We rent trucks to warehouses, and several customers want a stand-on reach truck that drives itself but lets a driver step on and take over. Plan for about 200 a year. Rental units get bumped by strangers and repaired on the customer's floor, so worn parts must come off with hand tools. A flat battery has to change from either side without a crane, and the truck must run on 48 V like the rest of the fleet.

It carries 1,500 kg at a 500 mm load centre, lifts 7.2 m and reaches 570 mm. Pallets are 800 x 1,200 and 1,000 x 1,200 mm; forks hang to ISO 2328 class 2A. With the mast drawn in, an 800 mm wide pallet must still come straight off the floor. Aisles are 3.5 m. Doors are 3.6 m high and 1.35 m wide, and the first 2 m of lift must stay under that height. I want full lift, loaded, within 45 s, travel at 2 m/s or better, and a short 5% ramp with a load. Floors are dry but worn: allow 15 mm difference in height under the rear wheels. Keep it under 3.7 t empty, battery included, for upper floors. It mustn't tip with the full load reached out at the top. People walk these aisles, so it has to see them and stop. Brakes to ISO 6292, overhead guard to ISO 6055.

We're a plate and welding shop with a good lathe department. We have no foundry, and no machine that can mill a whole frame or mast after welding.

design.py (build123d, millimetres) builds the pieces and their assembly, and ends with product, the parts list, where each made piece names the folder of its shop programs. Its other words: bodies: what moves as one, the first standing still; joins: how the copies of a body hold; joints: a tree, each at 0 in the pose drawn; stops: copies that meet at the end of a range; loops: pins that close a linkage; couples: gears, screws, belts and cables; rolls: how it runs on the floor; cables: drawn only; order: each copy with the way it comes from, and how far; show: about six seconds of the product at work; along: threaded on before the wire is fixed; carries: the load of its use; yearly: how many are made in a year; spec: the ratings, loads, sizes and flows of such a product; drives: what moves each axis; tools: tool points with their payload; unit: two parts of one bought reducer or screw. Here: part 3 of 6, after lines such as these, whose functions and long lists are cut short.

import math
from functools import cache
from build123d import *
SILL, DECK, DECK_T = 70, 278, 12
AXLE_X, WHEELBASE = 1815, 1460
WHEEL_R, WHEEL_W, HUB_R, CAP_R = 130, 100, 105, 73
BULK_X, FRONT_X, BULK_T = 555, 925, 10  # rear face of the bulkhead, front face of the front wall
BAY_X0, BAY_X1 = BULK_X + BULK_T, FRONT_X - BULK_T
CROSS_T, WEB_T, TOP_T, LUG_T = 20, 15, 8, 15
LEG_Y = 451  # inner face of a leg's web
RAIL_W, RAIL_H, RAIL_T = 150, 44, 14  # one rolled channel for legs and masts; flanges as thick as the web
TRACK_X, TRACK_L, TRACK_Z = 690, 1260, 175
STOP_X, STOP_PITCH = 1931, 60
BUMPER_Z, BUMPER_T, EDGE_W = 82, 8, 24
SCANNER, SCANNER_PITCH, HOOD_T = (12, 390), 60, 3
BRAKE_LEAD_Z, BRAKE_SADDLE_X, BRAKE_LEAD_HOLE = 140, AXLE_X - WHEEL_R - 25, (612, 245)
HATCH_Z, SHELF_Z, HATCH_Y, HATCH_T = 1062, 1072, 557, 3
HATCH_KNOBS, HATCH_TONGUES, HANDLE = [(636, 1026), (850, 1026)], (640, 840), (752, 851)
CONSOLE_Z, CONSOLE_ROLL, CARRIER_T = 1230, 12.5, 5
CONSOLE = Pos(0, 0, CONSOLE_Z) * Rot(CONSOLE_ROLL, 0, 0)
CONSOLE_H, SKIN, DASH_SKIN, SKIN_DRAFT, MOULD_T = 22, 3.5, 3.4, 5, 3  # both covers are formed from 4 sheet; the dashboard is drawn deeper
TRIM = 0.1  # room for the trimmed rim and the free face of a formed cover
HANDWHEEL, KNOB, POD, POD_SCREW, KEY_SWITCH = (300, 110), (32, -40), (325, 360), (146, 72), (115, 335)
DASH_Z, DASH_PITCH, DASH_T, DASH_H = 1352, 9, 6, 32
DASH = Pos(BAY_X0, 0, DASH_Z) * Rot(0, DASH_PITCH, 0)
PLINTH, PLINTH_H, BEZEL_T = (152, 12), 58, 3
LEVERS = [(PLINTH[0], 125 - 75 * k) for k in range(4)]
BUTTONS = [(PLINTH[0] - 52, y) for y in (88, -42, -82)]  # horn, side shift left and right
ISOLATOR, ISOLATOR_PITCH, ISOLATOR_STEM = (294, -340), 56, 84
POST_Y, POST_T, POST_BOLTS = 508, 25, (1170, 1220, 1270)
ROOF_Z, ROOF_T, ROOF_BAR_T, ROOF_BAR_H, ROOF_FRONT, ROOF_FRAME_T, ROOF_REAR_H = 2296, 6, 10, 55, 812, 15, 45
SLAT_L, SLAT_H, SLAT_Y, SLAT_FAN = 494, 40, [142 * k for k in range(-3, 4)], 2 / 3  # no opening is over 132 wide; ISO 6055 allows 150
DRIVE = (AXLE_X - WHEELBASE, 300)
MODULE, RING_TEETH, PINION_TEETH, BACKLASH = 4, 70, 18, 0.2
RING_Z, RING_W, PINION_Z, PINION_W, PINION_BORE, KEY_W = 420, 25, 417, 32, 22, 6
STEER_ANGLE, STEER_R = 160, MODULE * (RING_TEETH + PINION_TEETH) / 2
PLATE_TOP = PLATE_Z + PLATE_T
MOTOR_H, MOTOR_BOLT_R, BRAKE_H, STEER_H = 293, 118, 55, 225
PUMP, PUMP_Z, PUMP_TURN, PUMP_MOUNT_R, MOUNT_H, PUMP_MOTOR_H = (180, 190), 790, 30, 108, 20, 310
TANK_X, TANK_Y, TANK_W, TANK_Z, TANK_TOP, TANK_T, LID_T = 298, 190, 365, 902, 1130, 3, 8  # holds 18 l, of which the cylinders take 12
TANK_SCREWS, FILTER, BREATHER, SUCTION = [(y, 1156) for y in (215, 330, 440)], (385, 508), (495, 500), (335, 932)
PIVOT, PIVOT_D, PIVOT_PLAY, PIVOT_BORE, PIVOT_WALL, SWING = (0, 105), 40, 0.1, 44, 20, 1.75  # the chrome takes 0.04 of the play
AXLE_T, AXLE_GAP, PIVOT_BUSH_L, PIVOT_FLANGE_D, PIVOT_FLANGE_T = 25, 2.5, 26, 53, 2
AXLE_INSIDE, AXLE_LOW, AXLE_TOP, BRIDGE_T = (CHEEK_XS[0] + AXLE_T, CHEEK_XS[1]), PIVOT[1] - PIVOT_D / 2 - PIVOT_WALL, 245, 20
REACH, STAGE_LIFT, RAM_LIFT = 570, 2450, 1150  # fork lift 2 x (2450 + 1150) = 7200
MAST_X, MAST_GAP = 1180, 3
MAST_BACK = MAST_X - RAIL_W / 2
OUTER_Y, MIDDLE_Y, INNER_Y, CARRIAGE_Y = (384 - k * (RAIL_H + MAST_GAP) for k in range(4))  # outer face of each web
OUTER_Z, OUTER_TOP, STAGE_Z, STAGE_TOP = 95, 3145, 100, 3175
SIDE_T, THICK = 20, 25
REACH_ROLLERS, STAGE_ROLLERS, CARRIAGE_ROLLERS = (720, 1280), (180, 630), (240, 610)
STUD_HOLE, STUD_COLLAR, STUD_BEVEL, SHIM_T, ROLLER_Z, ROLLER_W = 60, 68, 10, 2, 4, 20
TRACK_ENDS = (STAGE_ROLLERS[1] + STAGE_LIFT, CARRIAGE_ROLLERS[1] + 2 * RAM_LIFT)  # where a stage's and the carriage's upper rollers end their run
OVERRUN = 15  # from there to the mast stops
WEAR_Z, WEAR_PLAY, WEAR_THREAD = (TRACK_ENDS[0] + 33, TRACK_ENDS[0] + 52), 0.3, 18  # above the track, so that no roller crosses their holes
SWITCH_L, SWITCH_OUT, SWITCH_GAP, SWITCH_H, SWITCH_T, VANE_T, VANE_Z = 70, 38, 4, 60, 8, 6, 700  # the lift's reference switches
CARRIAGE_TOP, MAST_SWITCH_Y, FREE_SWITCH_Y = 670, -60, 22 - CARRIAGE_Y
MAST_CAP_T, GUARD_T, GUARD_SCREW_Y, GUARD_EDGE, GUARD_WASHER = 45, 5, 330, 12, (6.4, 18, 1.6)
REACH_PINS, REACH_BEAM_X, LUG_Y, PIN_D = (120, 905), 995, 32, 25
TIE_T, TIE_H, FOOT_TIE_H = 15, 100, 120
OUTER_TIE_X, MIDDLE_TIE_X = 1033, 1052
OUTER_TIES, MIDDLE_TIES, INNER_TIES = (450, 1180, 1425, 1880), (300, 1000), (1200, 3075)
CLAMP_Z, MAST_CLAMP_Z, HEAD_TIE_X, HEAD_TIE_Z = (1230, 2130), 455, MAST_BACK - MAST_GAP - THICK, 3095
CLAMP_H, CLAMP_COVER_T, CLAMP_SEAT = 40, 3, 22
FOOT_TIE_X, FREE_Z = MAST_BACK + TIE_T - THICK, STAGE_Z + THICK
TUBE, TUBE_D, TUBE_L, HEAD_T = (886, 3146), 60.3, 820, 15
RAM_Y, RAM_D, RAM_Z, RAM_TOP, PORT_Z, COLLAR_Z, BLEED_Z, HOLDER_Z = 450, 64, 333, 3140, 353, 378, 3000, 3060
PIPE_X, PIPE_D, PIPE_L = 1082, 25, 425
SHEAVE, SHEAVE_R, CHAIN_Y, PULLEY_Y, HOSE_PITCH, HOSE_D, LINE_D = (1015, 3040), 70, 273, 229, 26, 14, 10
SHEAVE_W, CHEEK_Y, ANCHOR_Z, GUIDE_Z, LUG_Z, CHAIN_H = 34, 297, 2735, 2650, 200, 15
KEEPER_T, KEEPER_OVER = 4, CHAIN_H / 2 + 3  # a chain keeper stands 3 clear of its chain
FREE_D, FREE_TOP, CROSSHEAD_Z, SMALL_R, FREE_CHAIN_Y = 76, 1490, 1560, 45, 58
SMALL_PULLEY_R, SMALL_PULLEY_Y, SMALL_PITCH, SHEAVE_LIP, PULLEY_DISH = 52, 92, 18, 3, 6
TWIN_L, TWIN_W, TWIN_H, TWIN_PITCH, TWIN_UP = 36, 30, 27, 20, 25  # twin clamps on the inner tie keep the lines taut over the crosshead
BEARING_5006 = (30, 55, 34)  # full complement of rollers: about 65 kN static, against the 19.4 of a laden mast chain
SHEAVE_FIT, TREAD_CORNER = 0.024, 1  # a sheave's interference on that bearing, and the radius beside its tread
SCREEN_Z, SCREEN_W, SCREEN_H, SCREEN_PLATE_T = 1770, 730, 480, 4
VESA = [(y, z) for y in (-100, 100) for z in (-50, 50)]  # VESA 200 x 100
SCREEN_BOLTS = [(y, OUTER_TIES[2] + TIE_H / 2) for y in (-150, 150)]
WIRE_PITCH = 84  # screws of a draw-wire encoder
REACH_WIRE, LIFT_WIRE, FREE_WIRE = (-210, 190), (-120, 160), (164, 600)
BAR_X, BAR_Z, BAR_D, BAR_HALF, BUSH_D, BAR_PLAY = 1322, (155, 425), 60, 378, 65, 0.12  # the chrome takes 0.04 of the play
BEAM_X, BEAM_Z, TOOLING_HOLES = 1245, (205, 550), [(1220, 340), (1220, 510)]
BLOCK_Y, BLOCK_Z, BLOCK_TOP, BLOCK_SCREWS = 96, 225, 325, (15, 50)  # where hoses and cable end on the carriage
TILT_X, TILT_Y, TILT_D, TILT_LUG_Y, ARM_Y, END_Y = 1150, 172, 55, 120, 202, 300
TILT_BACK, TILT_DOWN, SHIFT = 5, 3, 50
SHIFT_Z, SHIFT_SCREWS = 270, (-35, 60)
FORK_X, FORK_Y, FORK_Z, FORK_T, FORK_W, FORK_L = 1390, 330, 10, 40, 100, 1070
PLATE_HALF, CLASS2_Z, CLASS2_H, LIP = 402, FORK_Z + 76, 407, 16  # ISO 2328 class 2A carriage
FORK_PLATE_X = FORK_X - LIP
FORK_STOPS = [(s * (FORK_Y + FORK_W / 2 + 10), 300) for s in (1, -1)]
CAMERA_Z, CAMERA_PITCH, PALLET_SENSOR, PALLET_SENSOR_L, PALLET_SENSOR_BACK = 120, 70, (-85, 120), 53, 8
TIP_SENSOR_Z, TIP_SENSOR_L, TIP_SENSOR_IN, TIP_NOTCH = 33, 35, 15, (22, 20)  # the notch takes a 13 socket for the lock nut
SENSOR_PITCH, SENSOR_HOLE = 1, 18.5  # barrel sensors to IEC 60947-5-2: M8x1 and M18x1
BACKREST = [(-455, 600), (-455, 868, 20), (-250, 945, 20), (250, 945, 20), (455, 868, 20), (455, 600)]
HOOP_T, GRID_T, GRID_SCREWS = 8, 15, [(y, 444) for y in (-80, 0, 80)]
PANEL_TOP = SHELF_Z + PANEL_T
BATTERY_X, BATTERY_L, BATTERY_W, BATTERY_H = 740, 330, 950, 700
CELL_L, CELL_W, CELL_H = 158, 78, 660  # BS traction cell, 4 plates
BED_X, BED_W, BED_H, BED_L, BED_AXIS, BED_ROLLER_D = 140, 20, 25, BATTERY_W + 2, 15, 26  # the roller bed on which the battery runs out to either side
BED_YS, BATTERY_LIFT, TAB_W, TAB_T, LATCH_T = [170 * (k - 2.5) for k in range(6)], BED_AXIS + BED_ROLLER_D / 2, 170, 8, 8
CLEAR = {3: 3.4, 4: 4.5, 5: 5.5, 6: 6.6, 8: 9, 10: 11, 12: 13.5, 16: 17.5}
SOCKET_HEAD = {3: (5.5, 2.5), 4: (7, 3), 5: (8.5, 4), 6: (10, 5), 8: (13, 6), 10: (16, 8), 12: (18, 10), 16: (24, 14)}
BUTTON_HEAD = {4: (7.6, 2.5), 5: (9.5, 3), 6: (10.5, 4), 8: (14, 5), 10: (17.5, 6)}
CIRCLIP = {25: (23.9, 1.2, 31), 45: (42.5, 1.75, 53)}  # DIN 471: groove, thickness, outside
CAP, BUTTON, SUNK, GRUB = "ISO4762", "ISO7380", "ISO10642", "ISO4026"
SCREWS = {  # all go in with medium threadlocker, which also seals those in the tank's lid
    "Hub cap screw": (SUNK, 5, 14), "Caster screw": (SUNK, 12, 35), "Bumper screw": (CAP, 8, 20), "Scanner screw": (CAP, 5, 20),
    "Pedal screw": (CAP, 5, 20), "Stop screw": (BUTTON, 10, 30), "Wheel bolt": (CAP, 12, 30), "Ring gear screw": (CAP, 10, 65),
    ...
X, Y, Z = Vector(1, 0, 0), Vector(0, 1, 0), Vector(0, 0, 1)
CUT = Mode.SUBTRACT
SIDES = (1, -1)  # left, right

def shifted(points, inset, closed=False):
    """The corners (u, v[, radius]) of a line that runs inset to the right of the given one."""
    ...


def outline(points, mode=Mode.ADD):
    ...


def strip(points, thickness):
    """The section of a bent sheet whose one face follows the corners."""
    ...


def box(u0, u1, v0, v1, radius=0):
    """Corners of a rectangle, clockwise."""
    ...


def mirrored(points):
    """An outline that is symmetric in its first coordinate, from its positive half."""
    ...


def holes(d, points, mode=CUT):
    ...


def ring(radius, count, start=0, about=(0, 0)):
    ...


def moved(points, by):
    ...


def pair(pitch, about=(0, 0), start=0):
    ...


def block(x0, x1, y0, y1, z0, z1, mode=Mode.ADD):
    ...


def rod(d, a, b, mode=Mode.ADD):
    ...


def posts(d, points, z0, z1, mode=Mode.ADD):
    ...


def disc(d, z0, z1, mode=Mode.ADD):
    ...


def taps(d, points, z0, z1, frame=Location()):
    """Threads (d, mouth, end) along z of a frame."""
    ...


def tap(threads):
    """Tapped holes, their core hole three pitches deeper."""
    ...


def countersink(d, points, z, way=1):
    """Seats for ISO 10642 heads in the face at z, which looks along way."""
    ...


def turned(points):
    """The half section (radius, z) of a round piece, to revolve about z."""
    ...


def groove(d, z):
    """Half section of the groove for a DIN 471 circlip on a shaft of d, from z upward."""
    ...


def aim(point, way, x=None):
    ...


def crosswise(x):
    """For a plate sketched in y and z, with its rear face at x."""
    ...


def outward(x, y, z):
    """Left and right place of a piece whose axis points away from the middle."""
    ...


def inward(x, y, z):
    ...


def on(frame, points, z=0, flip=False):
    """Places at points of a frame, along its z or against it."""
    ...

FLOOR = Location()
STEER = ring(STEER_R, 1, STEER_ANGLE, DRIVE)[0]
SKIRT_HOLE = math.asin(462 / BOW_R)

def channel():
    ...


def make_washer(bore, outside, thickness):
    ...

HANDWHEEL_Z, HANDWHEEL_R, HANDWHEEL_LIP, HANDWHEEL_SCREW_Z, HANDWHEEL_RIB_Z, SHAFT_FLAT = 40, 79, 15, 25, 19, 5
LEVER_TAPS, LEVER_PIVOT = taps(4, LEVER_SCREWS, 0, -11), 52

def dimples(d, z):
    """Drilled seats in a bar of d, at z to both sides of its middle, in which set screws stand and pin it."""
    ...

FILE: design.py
def make_bed_rail():
    with BuildPart() as p:
        block(-BED_W / 2, BED_W / 2, -BED_H / 2, BED_H / 2, -BED_L / 2, BED_L / 2)
        for z in BED_YS:
            rod(10, (-BED_W / 2, BED_AXIS - BED_H / 2, z), (BED_W / 2, BED_AXIS - BED_H / 2, z), CUT)
        for s in SIDES:
            tap(taps(10, [(0, 0)], s * BED_L / 2, s * (BED_L / 2 - 22)))
    return p.part


def make_bed_stud():
    with BuildPart() as p:
        revolve(turned([(0, -BED_W), (5, -BED_W), (5, 0), (10, 0), (10, 2), (7, 2), (7, 11), (10, 11), (10, 13), (0, 13)]))
        with BuildSketch(Plane.XY.offset(13)):
            RegularPolygon(2, 6, major_radius=False)
        extrude(amount=-4, mode=CUT)
    return p.part


def make_bed_roller():
    with BuildPart() as p:
        r = BED_ROLLER_D / 2
        revolve(turned([(r, 0.6, 0.5), (r, 12.6, 0.5), (10.05, 12.6), (10.05, 10.95), (7.03, 10.95), (7.03, 2.05), (10.05, 2.05), (10.05, 0.6)]))
    return p.part


def make_battery_latch():
    """Shuts an end of the roller bed, and holds the tray down and sideways by its tab."""
    with BuildPart() as p:
        with BuildSketch():
            outline(box(-BED_X - 16, BED_X + 16, 1, 60, 5))
            outline(box(-TAB_W / 2 - 0.5, TAB_W / 2 + 0.5, BATTERY_LIFT - 0.5, BATTERY_LIFT + TAB_T + 0.5), CUT)
            holes(CLEAR[10], pair(2 * BED_X, (0, BED_H / 2)))
        extrude(amount=LATCH_T)
    return p.part


def make_battery_cell():
    with BuildPart() as p:
        block(-CELL_L / 2, CELL_L / 2, -CELL_W / 2, CELL_W / 2, 0, CELL_H)
        posts(26, pair(100), CELL_H, CELL_H + 12)
        disc(36, CELL_H, CELL_H + 20)
    return p.part


def make_cell_link(span):
    with BuildPart() as p:
        with BuildSketch():
            SlotCenterToCenter(span, 24)
        extrude(amount=12)
    return p.part


# ---------------------------------------------------------------- rollers, pins, cylinders
SHIM_Z, CLIP_Z = (ROLLER_Z - SHIM_T, ROLLER_Z + ROLLER_W), ROLLER_Z + ROLLER_W + SHIM_T


def make_roller_stud():
    """The collar only seats it. It is welded from behind, in the groove that the spigot's bevel leaves in the hole, and dressed flush:
    a throat of 10, with 27 MPa under the 15 kN that the rated load puts on a stage's roller"""
    with BuildPart() as p:
        seat, spigot, end = 22.505, STUD_HOLE / 2 - 0.15, 0.5 - RAIL_T
        foot = [(0, end), (spigot - STUD_BEVEL, end), (spigot, end + STUD_BEVEL), (spigot, 0), (STUD_COLLAR / 2, 0), (STUD_COLLAR / 2, SHIM_Z[0])]
        slot = [(seat if r > 22 else r, z) for r, z in groove(45, CLIP_Z)]
        revolve(turned([*foot, (seat, SHIM_Z[0]), *slot, (seat, CLIP_Z + 3.8), (22, CLIP_Z + 4.3), (0, CLIP_Z + 4.3)]))
    return p.part


def make_mast_roller():
    with BuildPart() as p:
        r, face = RAIL_W / 2 - RAIL_T - 0.25, RAIL_H + MAST_GAP - RAIL_T - 0.3
        revolve(turned([(22.5, ROLLER_Z), (31, ROLLER_Z), (31, 6), (r, 6, 1), (r, face, 4), (38, face), (36, SHIM_Z[1]), (22.5, SHIM_Z[1])]))
    return p.part


def make_roller_shim():
    """A pack lies on each side of a roller. Shims moved from one to the other set it 2 in or out, for the side play of the welded rails"""
    return make_washer(45.2, 55, SHIM_T)


def make_wear_screw():
    """Its bronze pad guides the next rail at the head of a mast, and is set to its play with a key."""
    with BuildPart() as p:
        tip = RAIL_H + MAST_GAP - WEAR_PLAY
        revolve(turned([(0, 1), (3.5, 1), (4, 1.5), (4, RAIL_H), (3.2, RAIL_H), (3.2, tip - 0.5), (2.7, tip), (0, tip)]))
        with BuildSketch(Plane.XY.offset(1)):
            RegularPolygon(2, 6, major_radius=False)
        extrude(amount=5, mode=CUT)
    return p.part


@cache
def make_circlip(d):
    root, width, outside = CIRCLIP[d]
    with BuildPart() as p:
        with BuildSketch():
            Circle(outside / 2)
            Circle(root / 2, mode=CUT)
            outline(box(0, outside, -1.5, 1.5), CUT)
        extrude(amount=width)
    return p.part


REACH_GRIP, TILT_GRIP = 2 * (LUG_Y + LUG_T) + 0.4, CARRIAGE_Y - TILT_LUG_Y + 0.4

def make_pin(grip):
    with BuildPart() as p:
        r = PIN_D / 2 - 0.04
        revolve(turned([(0, -4), (15, -4), (16, -3), (16, 0), (r, 0), (r, grip), *groove(PIN_D, grip)[1:3], (r, grip + 1.3), (r, grip + 4), (r - 1, grip + 5), (0, grip + 5)]))
    return p.part


def barrel(outside, bore, rod_d, z0, room, z1):
    """Half section of a cylinder's barrel from z0 to z1, with the room (from, to) in which the piston runs."""
    return turned([(0, z0), (outside / 2, z0), (outside / 2, z1 - 2), (outside / 2 - 2, z1), (rod_d / 2 + 0.05, z1), (rod_d / 2 + 0.05, room[1]), (bore / 2, room[1]), (bore / 2, room[0]), (0, room[0])])


def piston(bore, rod_d, z0, length, z1):
    return turned([(0, z0), (bore / 2 - 0.05, z0), (bore / 2 - 0.05, z0 + length), (rod_d / 2, z0 + length), (rod_d / 2, z1), (0, z1)])


def eye(outside, bore, z, y0, y1):
    rod(outside, (0, y0, z), (0, y1, z))
    rod(bore, (0, -100, z), (0, 100, z), CUT)


def make_reach_barrel():
    with BuildPart() as p:
        revolve(barrel(60, 50, 32, 55, (70, 100 + REACH), 715))
        block(-18, 18, -15, 15, 0, 56)
        eye(50, PIN_D, 0, 0.5 - LUG_Y, LUG_Y - 0.5)
    return p.part


def make_reach_rod():
    with BuildPart() as p:
        length = REACH_PINS[1] - REACH_PINS[0]
        revolve(piston(50, 32, 70, 30, length - 40))
        block(-14, 14, -14, 14, length - 41, length)
        eye(50, PIN_D, length, 0.5 - LUG_Y, LUG_Y - 0.5)
    return p.part


RAM_L, ROD_TOP, CAP_Z = RAM_TOP - RAM_Z, STAGE_TOP - THICK - RAM_Z, STAGE_TOP - THICK
CAP_TOP = CAP_Z + MAST_CAP_T
BASE_TAP, ROD_TAP = taps(10, [(0, 0)], 0, 24), taps(10, [(0, 0)], ROD_TOP, ROD_TOP - 24)
BLEED_TAPS = [(8, Vector(0, s * RAM_D / 2, BLEED_Z - RAM_Z), Vector(0, s * (RAM_D / 2 - 10), BLEED_Z - RAM_Z)) for s in SIDES]  # on either side, so that it serves left and right
PORT_TAP = [(18, Vector(-RAM_D / 2 + 3, 0, PORT_Z - RAM_Z), Vector(-RAM_D / 2 + 16, 0, PORT_Z - RAM_Z))]


def make_lift_barrel():
    with BuildPart() as p:
        revolve(barrel(RAM_D, 52, 45, 0, (45, 85 + STAGE_LIFT), RAM_L))
        block(-RAM_D, 3 - RAM_D / 2, -20, 20, 0, 44, CUT)
        tap(BASE_TAP + PORT_TAP + BLEED_TAPS)
        posts(11, [(-14, 0)], PORT_Z - RAM_Z, 45, CUT)
    return p.part


def make_lift_rod():
    with BuildPart() as p:
        revolve(piston(52, 45, 45, 40, ROD_TOP))
        tap(ROD_TAP)
    return p.part


def make_port_elbow():
    with BuildPart() as p:
        face = MAST_X - PIPE_X - RAM_D / 2 + 3
        rod(18, (face, 0, 0), (face + 12, 0, 0))
        rod(28, (0, 0, 0), (face, 0, 0))
        disc(33, -15, 42)
        disc(PIPE_D, 22, 42, CUT)
        disc(14, 0, 22, CUT)
        rod(11, (0, 0, 0), (face + 12, 0, 0), CUT)
    return p.part


def make_feed_pipe():
    with BuildPart() as p:
        disc(PIPE_D, 0, PIPE_L)
        disc(PIPE_D - 6, 0, PIPE_L, CUT)
    return p.part


def make_free_lift_barrel():
    with BuildPart() as p:
        revolve(barrel(FREE_D, 68, 63, 0, (40, 80 + RAM_LIFT), FREE_TOP - FREE_Z))
        tap(BASE_TAP)
    return p.part


KEEPER_SEAT, KEEPER_SCREWS = CROSSHEAD_Z - FREE_Z + SMALL_R + KEEPER_OVER, pair(36, start=90)
KEEPER_TAPS = taps(6, KEEPER_SCREWS, KEEPER_SEAT, KEEPER_SEAT - 15)


def make_free_lift_rod():
    with BuildPart() as p:
        top = CROSSHEAD_Z - FREE_Z
        revolve(piston(68, 63, 40, 40, top - 10))
        block(-12, 12, -30, 30, top, KEEPER_SEAT)
        eye(66, 40, top, -34, 34)
        tap(KEEPER_TAPS)
    return p.part


TILT_L = BAR_X - TILT_X


def make_tilt_barrel():
    with BuildPart() as p:
        revolve(barrel(TILT_D, 45, 25, 16, (28, 83), 115))
        eye(44, PIN_D, 0, TILT_LUG_Y + SIDE_T + 0.5 - TILT_Y, CARRIAGE_Y - SIDE_T - 0.5 - TILT_Y)
    return p.part


def make_tilt_rod():
    with BuildPart() as p:
        revolve(piston(45, 25, 43, 15, TILT_L - 33))
        eye(78, BAR_D, TILT_L, -15, 15)
    return p.part


# ---------------------------------------------------------------- reach carriage and outer mast
REACH_LOW, REACH_HIGH = 90, 260


def make_reach_side():
    with BuildPart() as p:
        with BuildSketch():
            horn = [(1306, REACH_HIGH + 20, 15), (1306, 480), (1332, 480), (1332, REACH_LOW, 30)]
            tail = REACH_ROLLERS[0] - 50
            outline([(tail, REACH_LOW, 20), (tail, REACH_HIGH, 20), (950, REACH_HIGH, 20), (OUTER_TIE_X, 600, 30), (1240, 600, 15), (1240, REACH_HIGH + 20, 15), *horn])
            holes(STUD_HOLE, [(x, TRACK_Z) for x in REACH_ROLLERS])
        extrude(amount=SIDE_T)
    return p.part


def make_reach_floor():
    with BuildPart() as p:
        with BuildSketch():
            outline(box(755, REACH_BEAM_X, -OUTER_Y, OUTER_Y))
        extrude(amount=TIE_T)
    return p.part


def make_reach_beam():
    with BuildPart() as p:
        with BuildSketch():
            outline(box(-OUTER_Y, OUTER_Y, REACH_LOW, REACH_HIGH))
            holes(6, pair(WIRE_PITCH, LIFT_WIRE))
        extrude(amount=SIDE_T)
    return p.part


def make_reach_lug():
    with BuildPart() as p:
        with BuildSketch():
            x = REACH_PINS[1] - 32
            outline([(REACH_BEAM_X, TRACK_Z - 50), (x, TRACK_Z - 30, 26), (x, TRACK_Z + 30, 26), (REACH_BEAM_X, TRACK_Z + 50)])
            holes(PIN_D, [(REACH_PINS[1], TRACK_Z)])
        extrude(amount=LUG_T)
    return p.part


WEAR_X = (RAIL_W - RAIL_T) / 2


def wear_holes(foot):
    """One rail serves left and right, so both flanges are tapped; the front one takes the wear screws."""
    for x, z in ((s * WEAR_X, z - foot) for s in SIDES for z in WEAR_Z):
        rod(8.5, (x, 0, z), (x, RAIL_H - WEAR_THREAD, z), CUT)
        rod(8, (x, RAIL_H - WEAR_THREAD, z), (x, RAIL_H, z), CUT)


def make_outer_rail():
    with BuildPart() as p:
        extrude(channel(), OUTER_TOP - OUTER_Z)
        wear_holes(OUTER_Z)
    return p.part


def make_stage_rail():
    with BuildPart() as p:
        extrude(channel(), STAGE_TOP - STAGE_Z)
        wear_holes(STAGE_Z)
        for z in STAGE_ROLLERS:
            rod(STUD_HOLE, (0, 0, z - STAGE_Z), (0, RAIL_T, z - STAGE_Z), CUT)
    return p.part


def make_mast_stop():
    """Welded into a channel above its upper roller's run. When the forks land, the masts hang on these, and the chains go no slacker"""
    with BuildPart() as p:
        with BuildSketch():
            half = RAIL_W / 2 - RAIL_T - 0.5
            outline(box(-half, half, RAIL_T, RAIL_H - 1, 3))
        extrude(amount=TIE_T)
    return p.part


def make_switch_bracket():
    with BuildPart() as p:
        with BuildSketch():
            outline([(-20, -SWITCH_H), (-20, 20, 8), (20, 20, 8), (20, -SWITCH_H)])
            holes(SENSOR_HOLE, [(0, 0)])
        extrude(amount=SWITCH_T)
    return p.part


def make_switch_vane():
    """With the tie above it, it keeps the carriage's switch made through the first 560 of free lift"""
    with BuildPart() as p:
        with BuildSketch():
            outline(box(RAIL_H - INNER_Y, FREE_SWITCH_Y + 18, VANE_Z, INNER_TIES[0]))
        extrude(amount=VANE_T)
    return p.part


def make_tie(half, height, tapped=(), thickness=TIE_T):
    with BuildPart() as p:
        with BuildSketch():
            outline(box(-half, half, 0, height))
            for d, points in tapped:
                holes(d, points)
        extrude(amount=thickness)
    return p.part


def make_outer_tie():
    guard = [(s * GUARD_SCREW_Y, z) for s in SIDES for z in (GUARD_EDGE, TIE_H - GUARD_EDGE)]
    return make_tie(OUTER_Y, TIE_H, [(8, moved(SCREEN_BOLTS, (0, -OUTER_TIES[2]))), (6, guard)])


def make_middle_tie():
    return make_tie(MIDDLE_Y, TIE_H)


def make_head_tie():
    return make_tie(CHEEK_Y, CAP_TOP - HEAD_TIE_Z, thickness=THICK)


def make_inner_tie():
    return make_tie(INNER_Y - RAIL_H, TIE_H, [(6, pair(2 * SMALL_PULLEY_Y, (0, TWIN_UP)))])


def make_foot_tie():
    return make_tie(INNER_Y - RAIL_H, FOOT_TIE_H, thickness=THICK)


def make_clamp_lug():
    with BuildPart() as p:
        with BuildSketch():
            root = INNER_Y - RAIL_H - PULLEY_Y
            outline([(root, -24), (-29, -24, 8), (-29, 24, 8), (root, 24)])
            Circle(3, mode=CUT)
        extrude(amount=TIE_T)
    return p.part


WIRE_EYE = (BEAM_X - 40, FREE_WIRE[0], INNER_TIES[1] + TIE_H / 2)


def make_wire_arm():
    with BuildPart() as p:
        with BuildSketch():
            outline([(MAST_BACK + TIE_T - WIRE_EYE[0], -25), (MAST_BACK + TIE_T - WIRE_EYE[0], 25), (12, 12, 10), (12, -12, 10)])
            Circle(3, mode=CUT)
        extrude(amount=6)
    return p.part


CLAMP_X = (OUTER_TIE_X + TIE_T + MAST_BACK) / 2


def make_outer_standoff():
    with BuildPart() as p:
        with BuildSketch():
            outline(box(OUTER_TIE_X + TIE_T, MAST_BACK, 0, TIE_H))
            holes(6, [(CLAMP_X, TIE_H / 2)])
        extrude(amount=SIDE_T)
    return p.part


def make_middle_standoff():
    with BuildPart() as p:
        with BuildSketch():
            outline(box(MIDDLE_TIE_X + TIE_T, MAST_BACK, 0, TIE_H))
        extrude(amount=SIDE_T)
    return p.part


def make_head_plate():
    with BuildPart() as p:
        with BuildSketch():
            x, z = TUBE
            outline([(1140, 2885), (1140, OUTER_TOP), (x + 70, OUTER_TOP, 20), (x + 30, z + 42, 30), (x - 42, z + 42, 40), (x - 42, z - 22, 40), (1100, 2885)])
            holes(TUBE_D + 0.3, [TUBE])
        extrude(amount=HEAD_T)
    return p.part


def make_head_tube():
    with BuildPart() as p:
        disc(TUBE_D, -TUBE_L / 2, TUBE_L / 2)
        disc(TUBE_D - 10, -TUBE_L / 2, TUBE_L / 2, CUT)
    return p.part


def make_ram_plate(reach, hole, thickness):
    """A level plate that stands out from the mast by reach, round the axis of a side cylinder."""
    with BuildPart() as p:
        with BuildSketch():
            Circle(44)
            outline(box(-36, 36, -reach, 0))
            Circle(hole / 2, mode=CUT)
        extrude(amount=thickness)
    return p.part


def make_ram_foot():
    return make_ram_plate(RAM_Y - OUTER_Y - SIDE_T, CLEAR[10], THICK)


def make_ram_collar():
    return make_ram_plate(RAM_Y - OUTER_Y - SIDE_T, RAM_D + 0.6, THICK)


def make_ram_holder():
    return make_ram_plate(RAM_Y - OUTER_Y, RAM_D + 0.6, TIE_T)


ANCHOR_X = SHEAVE[0] - SHEAVE_R


def make_anchor_bracket():
    with BuildPart() as p:
        with BuildSketch():
            tip, out = CHAIN_Y - 22, OUTER_Y + 24
            outline([(1140, OUTER_Y), (1140, out), (905, out, 70), (905, tip, 20), (1000, tip, 20), (1000, 346, 20), (MAST_BACK, 346), (MAST_BACK, OUTER_Y)])
            holes(CLEAR[16], [(ANCHOR_X, CHAIN_Y)])
        extrude(amount=THICK)
    return p.part


def make_anchor_gusset():
    with BuildPart() as p:
        with BuildSketch():
            outline([(925, 0), (925, 62, 15), (985, 62, 40), (1140, 115), (1140, 0)])
        extrude(amount=HEAD_T)
    return p.part


GUIDE_X = ANCHOR_X + 20


def make_guide_arm():
    with BuildPart() as p:
        with BuildSketch():
            low, high = GUIDE_Z - 24, GUIDE_Z + 24
            outline([(PULLEY_Y - 30, low, 8), (PULLEY_Y - 30, high, 8), (285, high, 15), (305, ANCHOR_Z), (365, ANCHOR_Z), (325, low, 25)])
            holes(6, [(PULLEY_Y, GUIDE_Z)])
        extrude(amount=10)
    return p.part


def make_clamp_cover():
    with BuildPart() as p:
        with BuildSketch():
            RectangleRounded(50, 44, 3)
            Circle(CLEAR[6] / 2, mode=CUT)
        extrude(amount=CLAMP_COVER_T)
    return p.part


def make_hose_clamp(height=CLAMP_H, seat=CLAMP_H):
    """Its two halves are drawn as one"""
    with BuildPart() as p:
        block(-27, 27, -22, 22, 0, height)
        fillet(p.edges().filter_by(Axis.Y).group_by(Axis.Z)[-1], 5)
        for x, _ in pair(HOSE_PITCH):
            rod(HOSE_D + 0.2, (x, -22, 20), (x, 22, 20), CUT)
        disc(CLEAR[6], 0, height, CUT)
        disc(10.5, seat, 50, CUT)
    return p.part


def make_line_clamp():
    """Its two halves are drawn as one"""
    with BuildPart() as p:
        with BuildSketch():
            RectangleRounded(TWIN_L, TWIN_W, 2)
            Circle(CLEAR[6] / 2, mode=CUT)
        extrude(amount=TWIN_H)
        disc(10.5, CLAMP_SEAT, TWIN_H, CUT)
        for x, _ in pair(TWIN_PITCH):
            rod(LINE_D, (x, -TWIN_W / 2, TWIN_H / 2), (x, TWIN_W / 2, TWIN_H / 2), CUT)
    return p.part


def make_screen_plate():
    with BuildPart() as p:
        with BuildSketch():
            outline(mirrored([(200, OUTER_TIES[2], 10), (200, 1600), (135, SCREEN_Z + 80, 20)]))
            holes(CLEAR[8], SCREEN_BOLTS)
            holes(CLEAR[6], moved(VESA, (0, SCREEN_Z)))
        extrude(amount=SCREEN_PLATE_T)
    return p.part


GUARD_SCREWS = [(s * GUARD_SCREW_Y, z) for s in SIDES for z in (OUTER_TIES[1] + TIE_H - GUARD_EDGE, OUTER_TIES[2] + GUARD_EDGE)]


def make_mast_guard():
    """A clear pane shuts the window under the screen, in which the middle mast's ties shear past the outer ones."""
    with BuildPart() as p:
        with BuildSketch():
            low, high, half = GUARD_SCREWS[0][1] - 11, GUARD_SCREWS[1][1] + 14, OUTER_Y - 6
            outline(mirrored([(half, low, 8), (half, high, 8), (203, high, 5), (203, OUTER_TIES[2] - 2, 5)]))
            holes(CLEAR[6], GUARD_SCREWS)
        extrude(amount=GUARD_T)
    return p.part


SCREEN_TAPS = taps(6, VESA, 0, -10)


def make_screen():
    with BuildPart() as p:
        with BuildSketch():
            RectangleRounded(SCREEN_W, SCREEN_H, 8)
        extrude(amount=-22)
        block(8 - SCREEN_W / 2, SCREEN_W / 2 - 8, 8 - SCREEN_H / 2, SCREEN_H / 2 - 8, -22, -21, CUT)
        tap(SCREEN_TAPS)
    return p.part


def make_wire_encoder():
    with BuildPart() as p:
        with BuildSketch():
            RectangleRounded(WIRE_PITCH + 18, 70, 6)
            holes(CLEAR[6], pair(WIRE_PITCH))
        extrude(amount=5)
        rod(70, (-30, 0, 40), (30, 0, 40))
        block(-30, 30, -35, 35, 0, 40)
    return p.part


# ---------------------------------------------------------------- middle and inner mast
def make_mast_cap():
    """Its rear leg is welded to the cheek, in line with the head tie, which takes the rod's moment. It ends flush with the rail's front, where the shifter passes."""
    with BuildPart() as p:
        with BuildSketch():
            w, web, cheek, back = RAIL_W / 2, MIDDLE_Y - RAM_Y, CHEEK_Y + SIDE_T - RAM_Y, HEAD_TIE_X - 16 - MAST_X
            outline([(w, web), (w, web + 50, 20), (34, 34, 30), (-34, 34, 30), (back, web + 63, 30), (back, cheek), (-w - 1, cheek), (-w - 1, web)])
            Circle(CLEAR[10] / 2, mode=CUT)
        extrude(amount=MAST_CAP_T)
    return p.part


def make_sheave_cheek():
    with BuildPart() as p:
        with BuildSketch():
            x, z = SHEAVE
            outline([(MAST_BACK, 2940), (x - 45, z - 30, 35), (x - 75, z + 55, 35), (x - 45, z + 100, 35), (HEAD_TIE_X - 16, CAP_TOP), (MAST_BACK, CAP_TOP)])
            holes(40.4, [SHEAVE])
        extrude(amount=SIDE_T)
    return p.part


SHEAVE_SEAT, PULLEY_W = CHEEK_Y - CHAIN_Y - BEARING_5006[2] / 2, HOSE_PITCH + 20
SHEAVE_END, JOURNAL_R = CHEEK_Y - PULLEY_Y + PULLEY_W / 2 - PULLEY_DISH + 0.3, BEARING_5006[0] / 2 + 0.005


def make_sheave_pin():
    with BuildPart() as p:
        foot = [(0, -SIDE_T), (19, -SIDE_T), (20, 1 - SIDE_T), (20, 0), (25, 0), (25, 3), (19, 3), (19, SHEAVE_SEAT), (JOURNAL_R, SHEAVE_SEAT)]
        revolve(turned([*foot, (JOURNAL_R, SHEAVE_END - 1), (14, SHEAVE_END), (0, SHEAVE_END)]))
        tap(taps(10, [(0, 0)], SHEAVE_END, SHEAVE_END - 20))
    return p.part


CROSS_SEAT, SMALL_PULLEY_W = FREE_CHAIN_Y - BEARING_5006[2] / 2, SMALL_PITCH + LINE_D + 4
CROSS_END = SMALL_PULLEY_Y + SMALL_PULLEY_W / 2 + 0.3


def make_crosshead_shaft():
    with BuildPart() as p:
        half = [(20.04, CROSS_SEAT - 1), (19, CROSS_SEAT), (JOURNAL_R, CROSS_SEAT), (JOURNAL_R, CROSS_END - 1), (14, CROSS_END), (0, CROSS_END)]
        revolve(turned(half + [(r, -z) for r, z in half[::-1]]))
        for s in SIDES:
            tap(taps(10, [(0, 0)], s * CROSS_END, s * (CROSS_END - 20)))
    return p.part


def make_sheave(pitch_radius, stock=0):
    """For BL544 leaf chain, 15 deep and 23 over its pins, whose plates run on a hardened tread. Stock is left in the bearing's seat for grinding."""
    with BuildPart() as p:
        tread, w, seat = pitch_radius - CHAIN_H / 2, SHEAVE_W / 2, (BEARING_5006[1] - SHEAVE_FIT) / 2 - stock
        back = -w - SHEAVE_LIP
        rim = [(tread + 9, back), (tread + 9, 4 - w), (tread, 4 - w, TREAD_CORNER), (tread, w - 4, TREAD_CORNER), (tread + 9, w - 4), (tread + 9, w)]
        revolve(turned([(24, back), *rim, (seat + 1 + stock, w), (seat, w - 1 - stock), (seat, -w), (24, -w)]))
    return p.part


MAST_KEEPER_W, FREE_KEEPER_W = CHEEK_Y - CHAIN_Y + SHEAVE_W / 2, 2 * FREE_CHAIN_Y + SHEAVE_W - 4


def make_keeper(pitch_radius, width, screws=()):
    """A hood over a sheave: 9 above the flanges, it leaves a slack chain of 15 no way over them"""
    top = pitch_radius + KEEPER_OVER + KEEPER_T
    corner = (top * math.tan(math.radians(22.5)), top)
    with BuildPart() as p:
        with BuildSketch():
            strip(mirrored([ring(corner[0], 1, -45, corner)[0], (*corner, 2 * KEEPER_T)])[::-1], KEEPER_T)
        extrude(amount=width)
        for x, y in screws:
            rod(CLEAR[6], (x, 0, width / 2 + y), (x, top, width / 2 + y), CUT)
    return p.part


def make_mast_keeper():
    return make_keeper(SHEAVE_R, MAST_KEEPER_W)


def make_free_lift_keeper():
    return make_keeper(SMALL_R, FREE_KEEPER_W, KEEPER_SCREWS)


def make_pulley(pitch_radius, pitch, width, line, from_sheave, dish=0):
    """For two lines side by side; its hub stops 0.3 short of the sheave's bearing."""
    with BuildPart() as p:
        with BuildSketch(Plane.XZ):
            outline(box(15.15, pitch_radius + 4, -width / 2, width / 2))
            outline(box(15.15, 19, SHEAVE_W / 2 + 0.3 - from_sheave, 0))
            with Locations(*[(pitch_radius + 4, z) for z in (-pitch / 2, pitch / 2)]):
                SlotOverall(line + 8, line, mode=CUT)
            for radius, depth in ((56, dish / 2), (38, dish)) if dish else ():
                outline(box(0, radius, width / 2 - depth, width), CUT)
        revolve()
    return p.part


def make_mast_pulley():
    return make_pulley(SHEAVE_R, HOSE_PITCH, PULLEY_W, HOSE_D, CHAIN_Y - PULLEY_Y, PULLEY_DISH)


def make_free_lift_pulley():
    return make_pulley(SMALL_PULLEY_R, SMALL_PITCH, SMALL_PULLEY_W, LINE_D, SMALL_PULLEY_Y - FREE_CHAIN_Y)


def make_pulley_washer():
    with BuildPart() as p:
        disc(37, 0, 3)
        disc(CLEAR[10], 0, 3, CUT)
    return p.part


def make_chain_lug():
    with BuildPart() as p:
        with BuildSketch():
            outline([(20, -17), (-15, -17, 8), (-15, 17, 8), (20, 17)])
            Circle(CLEAR[16] / 2, mode=CUT)
        extrude(amount=THICK)
    return p.part


ANCHOR_HEAD = 82  # 42 of take-up at each end of a chain: 2.6% of the mast chain, and over two pitches
ANCHOR_THREAD, ANCHOR_EYE = [(16, Vector(0, 0, ANCHOR_HEAD), Vector(0, 0, -20))], ANCHOR_HEAD + 30


def make_chain_anchor():
    with BuildPart() as p:
        disc(16, -20, ANCHOR_HEAD)
        block(-9, 9, -12, 12, ANCHOR_HEAD, ANCHOR_EYE + 8)
        for y in (-5, 5):
            block(-9, 9, y - 2, y + 2, ANCHOR_EYE - 12, ANCHOR_EYE + 8, CUT)
    return p.part


NUT_H = 14.8


def make_nut(d=16, flats=24, height=NUT_H, collar=0):
    with BuildPart() as p:
        with BuildSketch():
            RegularPolygon(flats / 2, 6, major_radius=False, rotation=30)
            Circle(d / 2, mode=CUT)
        extrude(amount=height)
        if collar:  # nylon insert
            revolve(turned([(d / 2, height), (0.47 * flats, height), (0.4 * flats, height + collar), (d / 2, height + collar)]))
    return p.part


def make_free_lift_foot():
    with BuildPart() as p:
        with BuildSketch():
            outline([(FOOT_TIE_X, -100), (FOOT_TIE_X, 100), (MAST_BACK + TIE_T, 100), (MAST_X - 10, 38, 40), (MAST_X + 44, 38, 30), (MAST_X + 44, -38, 30), (MAST_X - 10, -38, 40), (MAST_BACK + TIE_T, -100)])
            holes(CLEAR[10], [(MAST_X, 0)])
        extrude(amount=THICK)
    return p.part


def make_free_lift_holder():
    with BuildPart() as p:
        with BuildSketch():
            holes(FREE_D + 22, [(MAST_X, 0)], Mode.ADD)
            outline(box(MAST_BACK, MAST_X - 18, -FREE_CHAIN_Y - 17, FREE_CHAIN_Y + 17, 6))
            holes(FREE_D + 0.6, [(MAST_X, 0)])
            holes(CLEAR[16], pair(2 * FREE_CHAIN_Y, (MAST_X - SMALL_R, 0), 90))
        extrude(amount=THICK)
    return p.part


# ---------------------------------------------------------------- fork carriage, tilt frame, side shifter
BARS = [(BAR_X, z) for z in BAR_Z]


def make_carriage_side():
    with BuildPart() as p:
        with BuildSketch():
            rear, front, z = MAST_BACK + 21, BEAM_X + THICK, BAR_Z[1]
            outline([(rear, 120, 15), (rear, CARRIAGE_TOP, 20), (front, CARRIAGE_TOP, 20), (front, z + 80, 20), (BAR_X + 22, z + 38), (BAR_X + 22, z - 38), (front, z - 80, 20), (front, 120, 15)])
            holes(96, BARS[1:], Mode.ADD)
            holes(BUSH_D, BARS[1:])
            holes(STUD_HOLE, [(MAST_X, z) for z in CARRIAGE_ROLLERS])
            holes(PIN_D, [(TILT_X, BAR_Z[0])])
            holes(CLEAR[6], TOOLING_HOLES)
        extrude(amount=SIDE_T)
    return p.part


def make_carriage_beam():
    with BuildPart() as p:
        with BuildSketch():
            outline(box(SIDE_T - CARRIAGE_Y, CARRIAGE_Y - SIDE_T, 0, TIE_H))
            holes(6, pair(WIRE_PITCH, (FREE_WIRE[0], TIE_H / 2)))
            holes(6, [(s * BLOCK_Y, BLOCK_Z - BEAM_Z[0] + z) for s in SIDES for z in BLOCK_SCREWS])
        extrude(amount=THICK)
    return p.part


def make_carriage_block():
    with BuildPart() as p:
        with BuildSketch():
            outline(box(-20, 20, 0, BLOCK_TOP - BLOCK_Z, 2))
            holes(CLEAR[6], [(0, z) for z in BLOCK_SCREWS])
        extrude(amount=40)
    return p.part


def make_tilt_lug():
    with BuildPart() as p:
        with BuildSketch():
            x, z = TILT_X - 24, BAR_Z[0]
            outline([(x, z - 26, 22), (x, z + 26, 22), (BEAM_X, BEAM_Z[0] + TIE_H - 10), (BEAM_X, z - 5)])
            holes(PIN_D, [(TILT_X, z)])
        extrude(amount=SIDE_T)
    return p.part


DIMPLE_Z = ARM_Y + SIDE_T / 2


def make_guide_bar():
    with BuildPart() as p:
        disc(BAR_D - BAR_PLAY, -BAR_HALF, BAR_HALF)
        dimples(BAR_D, DIMPLE_Z)  # against the drag of the side shift
    return p.part


ARM_END = BAR_D / 2 + 20


def make_tilt_arm():
    with BuildPart() as p:
        with BuildSketch():
            outline(box(BAR_X - 38, BAR_X + 38, BAR_Z[0] - ARM_END, BAR_Z[1] + ARM_END, 30))
            holes(BAR_D + 24, BARS, Mode.ADD)
            holes(BAR_D, BARS)
            holes(32, [(BAR_X, SHIFT_Z)])
            holes(CLEAR[8], [(BAR_X, SHIFT_Z + z) for z in SHIFT_SCREWS])
        extrude(amount=SIDE_T)
        for z, way in zip(BAR_Z, (-1, 1)):
            rod(10, (BAR_X, z, SIDE_T / 2), (BAR_X, z + way * ARM_END, SIDE_T / 2), CUT)
    return p.part


def make_shift_end():
    with BuildPart() as p:
        with BuildSketch():
            low, high = BAR_Z[0] - 46, BAR_Z[1] + 46
            outline([(FORK_PLATE_X, low), (BAR_X - 46, low, 44), (BAR_X - 46, high, 44), (FORK_PLATE_X, high)])
            holes(BUSH_D, BARS)
            holes(CLEAR[12], [(BAR_X, SHIFT_Z)])
        extrude(amount=SIDE_T)
    return p.part


ACTUATOR_TAPS, SHIFT_TAP = taps(8, [(0, z) for z in SHIFT_SCREWS], -ARM_Y, 18 - ARM_Y), taps(12, [(0, 0)], END_Y, END_Y - 24)


def make_shift_actuator():
    with BuildPart() as p:
        with BuildSketch(Plane.XY.offset(-ARM_Y)):
            outline(box(-35, 35, -48, 108, 25))
        extrude(amount=62)
        disc(56, -140, 150)
        posts(66, [(0, 70)], -140, 20)
        disc(28.1, -60 - SHIFT, 150, CUT)
        disc(40.1, -60 - SHIFT, -20 + SHIFT, CUT)
        tap(ACTUATOR_TAPS)
    return p.part


def make_shift_rod():
    with BuildPart() as p:
        disc(28, -60, END_Y)
        disc(40, -60, -20)
        tap(SHIFT_TAP)
    return p.part


CLASS2_TOP = CLASS2_Z + CLASS2_H


def make_fork_plate():
    with BuildPart() as p:
        with BuildSketch():
            outline(box(-PLATE_HALF, PLATE_HALF, CLASS2_Z, CLASS2_TOP))
            outline(box(-230, 230, 235, 345, 30), CUT)
            with Locations(*[(s * (FORK_Y - 70 * k), CLASS2_TOP) for s in SIDES for k in range(3)]):
                Rectangle(16, 26, mode=CUT)
            holes(CLEAR[10], GRID_SCREWS)
            holes(10, FORK_STOPS)
            holes(SENSOR_HOLE, [PALLET_SENSOR])
            holes(CLEAR[5], pair(CAMERA_PITCH, (0, CAMERA_Z)))
            holes(16, [(0, CAMERA_Z)])
        extrude(amount=LIP)
        countersink(10, GRID_SCREWS, LIP)
    return p.part


FORK_TOP, FORK_TIP, TIP_R, LOCK_U = CLASS2_TOP - FORK_Z + 42, FORK_T + FORK_L, 45, -LIP / 2 - 0.5


FORK_TAPS = [(20, Vector(LOCK_U, FORK_TOP, FORK_W / 2), Vector(LOCK_U, FORK_TOP - 42, FORK_W / 2))]
TIP_TAP = [(8, Vector(FORK_TIP - TIP_NOTCH[0], TIP_SENSOR_Z, FORK_W / 2), Vector(FORK_TIP - TIP_NOTCH[0] - TIP_SENSOR_IN - 3, TIP_SENSOR_Z, FORK_W / 2))]


def fork_profile():
    """A hook fork to ISO 2328 class 2A, seen from the side."""
    low, high, gap = CLASS2_Z - FORK_Z - 0.4, CLASS2_TOP - FORK_Z, -LIP - 0.5
    with BuildSketch() as s:
        hooks = [(0, 40), (-35, 40), (-35, low + 15), (gap, low + 15), (gap, low), (0, low), (0, high), (gap, high), (gap, high - 15), (-35, high - 15), (-35, FORK_TOP, 8)]
        outline([(0, 0, 35), *hooks, (FORK_T, FORK_TOP, 8), (FORK_T, FORK_T, 25), (FORK_TIP, FORK_T), (FORK_TIP, FORK_T - 12), (600, 0)])
    return s.sketch


def make_fork():
    with BuildPart() as p:
        extrude(fork_profile(), FORK_W)
        with BuildSketch(Plane.XZ):
            outline(box(FORK_TIP - TIP_R, FORK_TIP + 10, -10, FORK_W + 10))
            outline(box(0, FORK_TIP, 0, FORK_W, TIP_R), CUT)
            with Locations((FORK_TIP, FORK_W / 2)):
                RectangleRounded(2 * TIP_NOTCH[0], TIP_NOTCH[1], 2)
        extrude(amount=-FORK_T, mode=CUT)
        rod(20, (LOCK_U, FORK_TOP, FORK_W / 2), (LOCK_U, CLASS2_TOP - FORK_Z - 3, FORK_W / 2), CUT)
        rod(*TIP_TAP[0], CUT)
        rod(4, TIP_TAP[0][2], (-1, TIP_SENSOR_Z, FORK_W / 2), CUT)  # the tip sensor's lead
    return p.part


def make_barrel_sensor(d, length, flats=0):
    with BuildPart() as p:
        disc(d, 0, length)
        disc(0.7 * d, length - 0.5, length, CUT)
        for x in (flats / 2, -flats / 2 - d) if flats else ():
            block(x, x + d, -d, d, length - 6, length, CUT)
    return p.part


def make_fork_pin():
    with BuildPart() as p:
        revolve(turned([(0, -53), (7.8, -53), (7.8, -36), (10, -36), (10, 0), (13, 0), (13, 8), (5, 8), (5, 34), (11, 36), (11, 44, 3), (0, 44)]))
    return p.part


def make_backrest_grid():
    with BuildPart() as p:
        with BuildSketch():
            outline(shifted(BACKREST, HOOP_T))
            z = BACKREST[0][1]
            for y0, y1 in ((-470, -265), (-245, -95), (-75, 75), (95, 245), (265, 470)):
                outline(box(y0, y1, z + 24, 1000), CUT)
            outline(mirrored([(110, 420, 10), (110, z - 40), (150, z + 1)]))
            holes(10, GRID_SCREWS)
        extrude(amount=GRID_T)
    return p.part


def make_backrest_hoop():
    with BuildPart() as p:
        with BuildSketch():
            strip(BACKREST, HOOP_T)
        extrude(amount=45)
    return p.part


CAMERA_TAPS = taps(5, pair(CAMERA_PITCH), 0, 12)


def make_pallet_camera():
    with BuildPart() as p:
        with BuildSketch():
            RectangleRounded(110, 44, 10)
        extrude(amount=32)
        posts(16, [(-34, 0), (0, 0), (34, 0)], 29, 32, CUT)
        tap(CAMERA_TAPS)
    return p.part


# ---------------------------------------------------------------- screws
@cache
def make_screw(kind, d, length):
    r, head = d / 2, {CAP: d, BUTTON: 0.55 * d}.get(kind, 0)
    size, key = {CAP: SOCKET_HEAD, BUTTON: BUTTON_HEAD}.get(kind, {}).get(d, (2.24 * d, d * (0.5 if kind == GRUB else 0.6)))
    tops = {
        CAP: [(r, 0), (size / 2, 0), (size / 2, 0.9 * d), (size / 2 - 0.1 * d, d)],
        BUTTON: [(r, 0), (size / 2, 0), (size / 2, 0.08 * d), (0.4 * size, 0.36 * d), (0.22 * size + 0.1 * d, head)],
        SUNK: [(r, r - size / 2), (size / 2, 0)],
        GRUB: [(r, 0)],
    }
    with BuildPart() as p:
        revolve(turned([(0, -length), (r - 0.5, -length), (r, 0.5 - length), *tops[kind], (0, head)]))
        with BuildSketch(Plane.XY.offset(head)):
            RegularPolygon(key / 2, 6, major_radius=False)
        extrude(amount=-0.4 * d, mode=CUT)
    return p.part


def copies(piece, places):
    return [place * piece for place in places]


def screws(name, places):
    return copies(make_screw(*SCREWS[name]), places)

def hub_z(places, *levels):
    return [place * Pos(0, 0, z) for place in places for z in levels]


def rails(y, z):
    return [Pos(MAST_X, y, z) * Rot(0, 0, 180), Pos(MAST_X, -y, z)]


def standing(points, z):
    return on(FLOOR, points, z)


WHEELS = outward(AXLE_X, LEG_Y + WEB_T, WHEEL_R)
WHEEL_BRAKES = [aim((AXLE_X, s * (LEG_Y + WEB_T), WHEEL_R), Y * s, X * -s) for s in SIDES]
BED_STUDS = [aim((BATTERY_X + s * (BED_X - BED_W / 2), y, DECK + BED_AXIS), X * -s) for y in BED_YS for s in SIDES]
LATCHES = [aim((BATTERY_X, s * BED_L / 2, DECK), Y * s, X * -s) for s in SIDES]
STOPS = [aim((STOP_X, s * (LEG_Y - RAIL_T), TRACK_Z), Y * -s, Z) for s in SIDES]
PIVOT_SEATS = [aim((x - s * AXLE_T, *PIVOT), X * -s) for x, s in zip(AXLE_INSIDE, SIDES)]
GEARBOX, PINION = Pos(*DRIVE), Pos(*STEER, PINION_Z) * Rot(0, 0, STEER_ANGLE + 180 / PINION_TEETH)
MOTOR, GEARMOTOR, PUMP_SEAT = Pos(*DRIVE, PLATE_TOP), Pos(*STEER, PLATE_TOP), Pos(*PUMP, PUMP_Z + MOUNT_H)
ENCODERS = [MOTOR * Pos(0, 0, MOTOR_H + BRAKE_H), GEARMOTOR * Pos(0, 0, STEER_H)]
LID, BULKHEAD, FRONT = Pos(0, 0, TANK_TOP + LID_T), crosswise(BULK_X), crosswise(FRONT_X)
HOOD, BATTERY, PANEL = Pos(*SCANNER, BUMPER_Z + BUMPER_T), Pos(BATTERY_X, 0, DECK + BATTERY_LIFT), Pos(0, 0, PANEL_TOP)
SHELL, DASH_SHELL, HANDLE_SEAT = CONSOLE * Pos(0, 0, CARRIER_T + TRIM), DASH * Pos(0, 0, TRIM), aim((HANDLE[0], -HATCH_Y - HATCH_T, HANDLE[1]), -Y)
POD_SEAT, WHEEL_SEAT = SHELL * Pos(*POD, CONSOLE_H + TRIM), CONSOLE * Pos(*HANDWHEEL, HANDWHEEL_Z)
LEVER_SEATS, ISOLATOR_SEAT = on(DASH_SHELL, LEVERS, PLINTH_H), DASH * Pos(*ISOLATOR, -DASH_T)
LEVER_PIVOTS = [seat * Pos(0, 0, LEVER_PIVOT) * Rot(0, -DASH_PITCH, 0) for seat in LEVER_SEATS]
SLAT_WAYS = [Vector(-math.sqrt(SLAT_L**2 - ((SLAT_FAN - 1) * y) ** 2), (SLAT_FAN - 1) * y, 0) / SLAT_L for y in SLAT_Y]
SLATS = [aim((ROOF_FRONT - ROOF_BAR_T * (1 + abs(way.Y) / 2), y, ROOF_Z), way.cross(Z), way) for y, way in zip(SLAT_Y, SLAT_WAYS)]
STUDS = [place for x in REACH_ROLLERS for place in outward(x, OUTER_Y + SIDE_T, TRACK_Z)]
STUDS += [place for y, levels in ((MIDDLE_Y, STAGE_ROLLERS), (INNER_Y, STAGE_ROLLERS), (CARRIAGE_Y, CARRIAGE_ROLLERS)) for z in levels for place in outward(MAST_X, y, z)]
REACH_AXIS, PINS = aim((REACH_PINS[0], 0, TRACK_Z), X, -Z), [aim((x, -LUG_Y - LUG_T, TRACK_Z), Y) for x in REACH_PINS]
RAMS = [Pos(MAST_X, s * RAM_Y, RAM_Z) for s in SIDES]
ELBOWS = [Pos(PIPE_X, s * RAM_Y, PORT_Z) for s in SIDES]
CLAMPS = [aim((GUIDE_X, s * PULLEY_Y, GUIDE_Z), -X) for s in SIDES] + [place for z in CLAMP_Z for place in outward(CLAMP_X, OUTER_Y, z)]
SCREEN, GUARD_SEATS = crosswise(OUTER_TIE_X - SCREEN_PLATE_T), on(crosswise(OUTER_TIE_X - GUARD_T), GUARD_SCREWS, 0, True)
WIRE_ENCODERS = [crosswise(x) * Pos(*at) for x, at in ((BAY_X0 + CROSS_T, REACH_WIRE), (REACH_BEAM_X + SIDE_T, LIFT_WIRE))] + [aim((BEAM_X, *FREE_WIRE), -X)]
SHEAVE_PINS, CROSSHEAD = inward(SHEAVE[0], CHEEK_Y, SHEAVE[1]), outward(MAST_X, 0, CROSSHEAD_Z)
SHEAVE_BEARINGS, PULLEY_ENDS = hub_z(SHEAVE_PINS, SHEAVE_SEAT) + hub_z(CROSSHEAD, CROSS_SEAT), hub_z(SHEAVE_PINS, SHEAVE_END) + hub_z(CROSSHEAD, CROSS_END)
ANCHOR_SPOTS = [(ANCHOR_X, CHAIN_Y, ANCHOR_Z), (SHEAVE[0] + SHEAVE_R, CHAIN_Y, LUG_Z), (MAST_X - SMALL_R, FREE_CHAIN_Y, INNER_TIES[0] + TIE_H), (MAST_X + SMALL_R, FREE_CHAIN_Y, BEAM_Z[0] + 40)]
ANCHORS = [Pos(x, s * y, z) for x, y, z in ANCHOR_SPOTS for s in SIDES]
TILT_RAMS, TILT_PINS = [aim((TILT_X, s * TILT_Y, BAR_Z[0]), X, Z * -s) for s in SIDES], outward(TILT_X, TILT_LUG_Y, BAR_Z[0])
ACTUATOR, GRID, FORK_FACE = aim((BAR_X, 0, SHIFT_Z), -Y), crosswise(FORK_PLATE_X - GRID_T), crosswise(FORK_X)
MAST_CLAMPS, BLOCKS = [aim((MAST_BACK, s * PULLEY_Y, MAST_CLAMP_Z), -X) for s in SIDES], [aim((BEAM_X, s * BLOCK_Y, BLOCK_Z), -X, -Y) for s in SIDES]
LINE_CLAMPS = {s: aim((MAST_BACK + TIE_T, s * SMALL_PULLEY_Y, INNER_TIES[0] + TWIN_UP), X) for s in SIDES}
MAST_STOPS = [place for y, z in zip((MIDDLE_Y, INNER_Y), TRACK_ENDS) for place in rails(y, z + RAIL_W / 2 - RAIL_T + OVERRUN)]
SWITCH_BACK = SWITCH_GAP + SWITCH_OUT + SWITCH_T  # from what a switch sees to the far face of its bracket
SWITCHES = [aim((MIDDLE_TIE_X - SWITCH_BACK, MAST_SWITCH_Y, REACH_HIGH + SWITCH_H), X), aim((MAST_BACK + TIE_T + SWITCH_BACK, FREE_SWITCH_Y, CARRIAGE_TOP + SWITCH_H), -X, -Y)]
SENSOR_SEATS = [(FORK_FACE * Pos(*PALLET_SENSOR, -LIP), LIP), *[(seat, SWITCH_T) for seat in SWITCHES]]  # with the plate's thickness
SENSOR_NUTS = [place for seat, thickness in SENSOR_SEATS for place in (seat * Rot(180, 0, 0), seat * Pos(0, 0, thickness))]
TIP_SEATS = [aim((FORK_X + FORK_TIP - TIP_NOTCH[0], s * FORK_Y, FORK_Z + TIP_SENSOR_Z), X, Z) for s in SIDES]
BUTTON_SEATS = on(DASH_SHELL, BUTTONS, PLINTH_H + BEZEL_T)
SPIGOT, SKIRT_WAY = aim((TANK_X + 8, *SUCTION), -X), Vector(-math.cos(SKIRT_HOLE), math.sin(SKIRT_HOLE), 0)
UP_POST = [Vector(x, -POST_Y, z) for x, z in ((900, 1150), (872, 1650), (800, 2200))]  # corners of the lidar's cable
SADDLES = [aim(a + (b - a) * share, Y, Y.cross(b - a)) for a, b, shares in ((*UP_POST[:2], [0.6]), (*UP_POST[1:], [0.3, 0.8])) for share in shares]
SADDLES += [aim((OUTER_TIE_X, y, z + TIE_H / 2), -X) for y, z in zip((-200, -230), OUTER_TIES)] + on(FLOOR, [(620, y) for y in (-115, 100, 315)], DECK - DECK_T, True)
SADDLES += [aim((OUTER_TIE_X, -165, OUTER_TIES[1] + 20), -X)] + [aim((BRAKE_SADDLE_X, s * (LEG_Y + WEB_T), BRAKE_LEAD_Z), Y * s, Z) for s in SIDES]
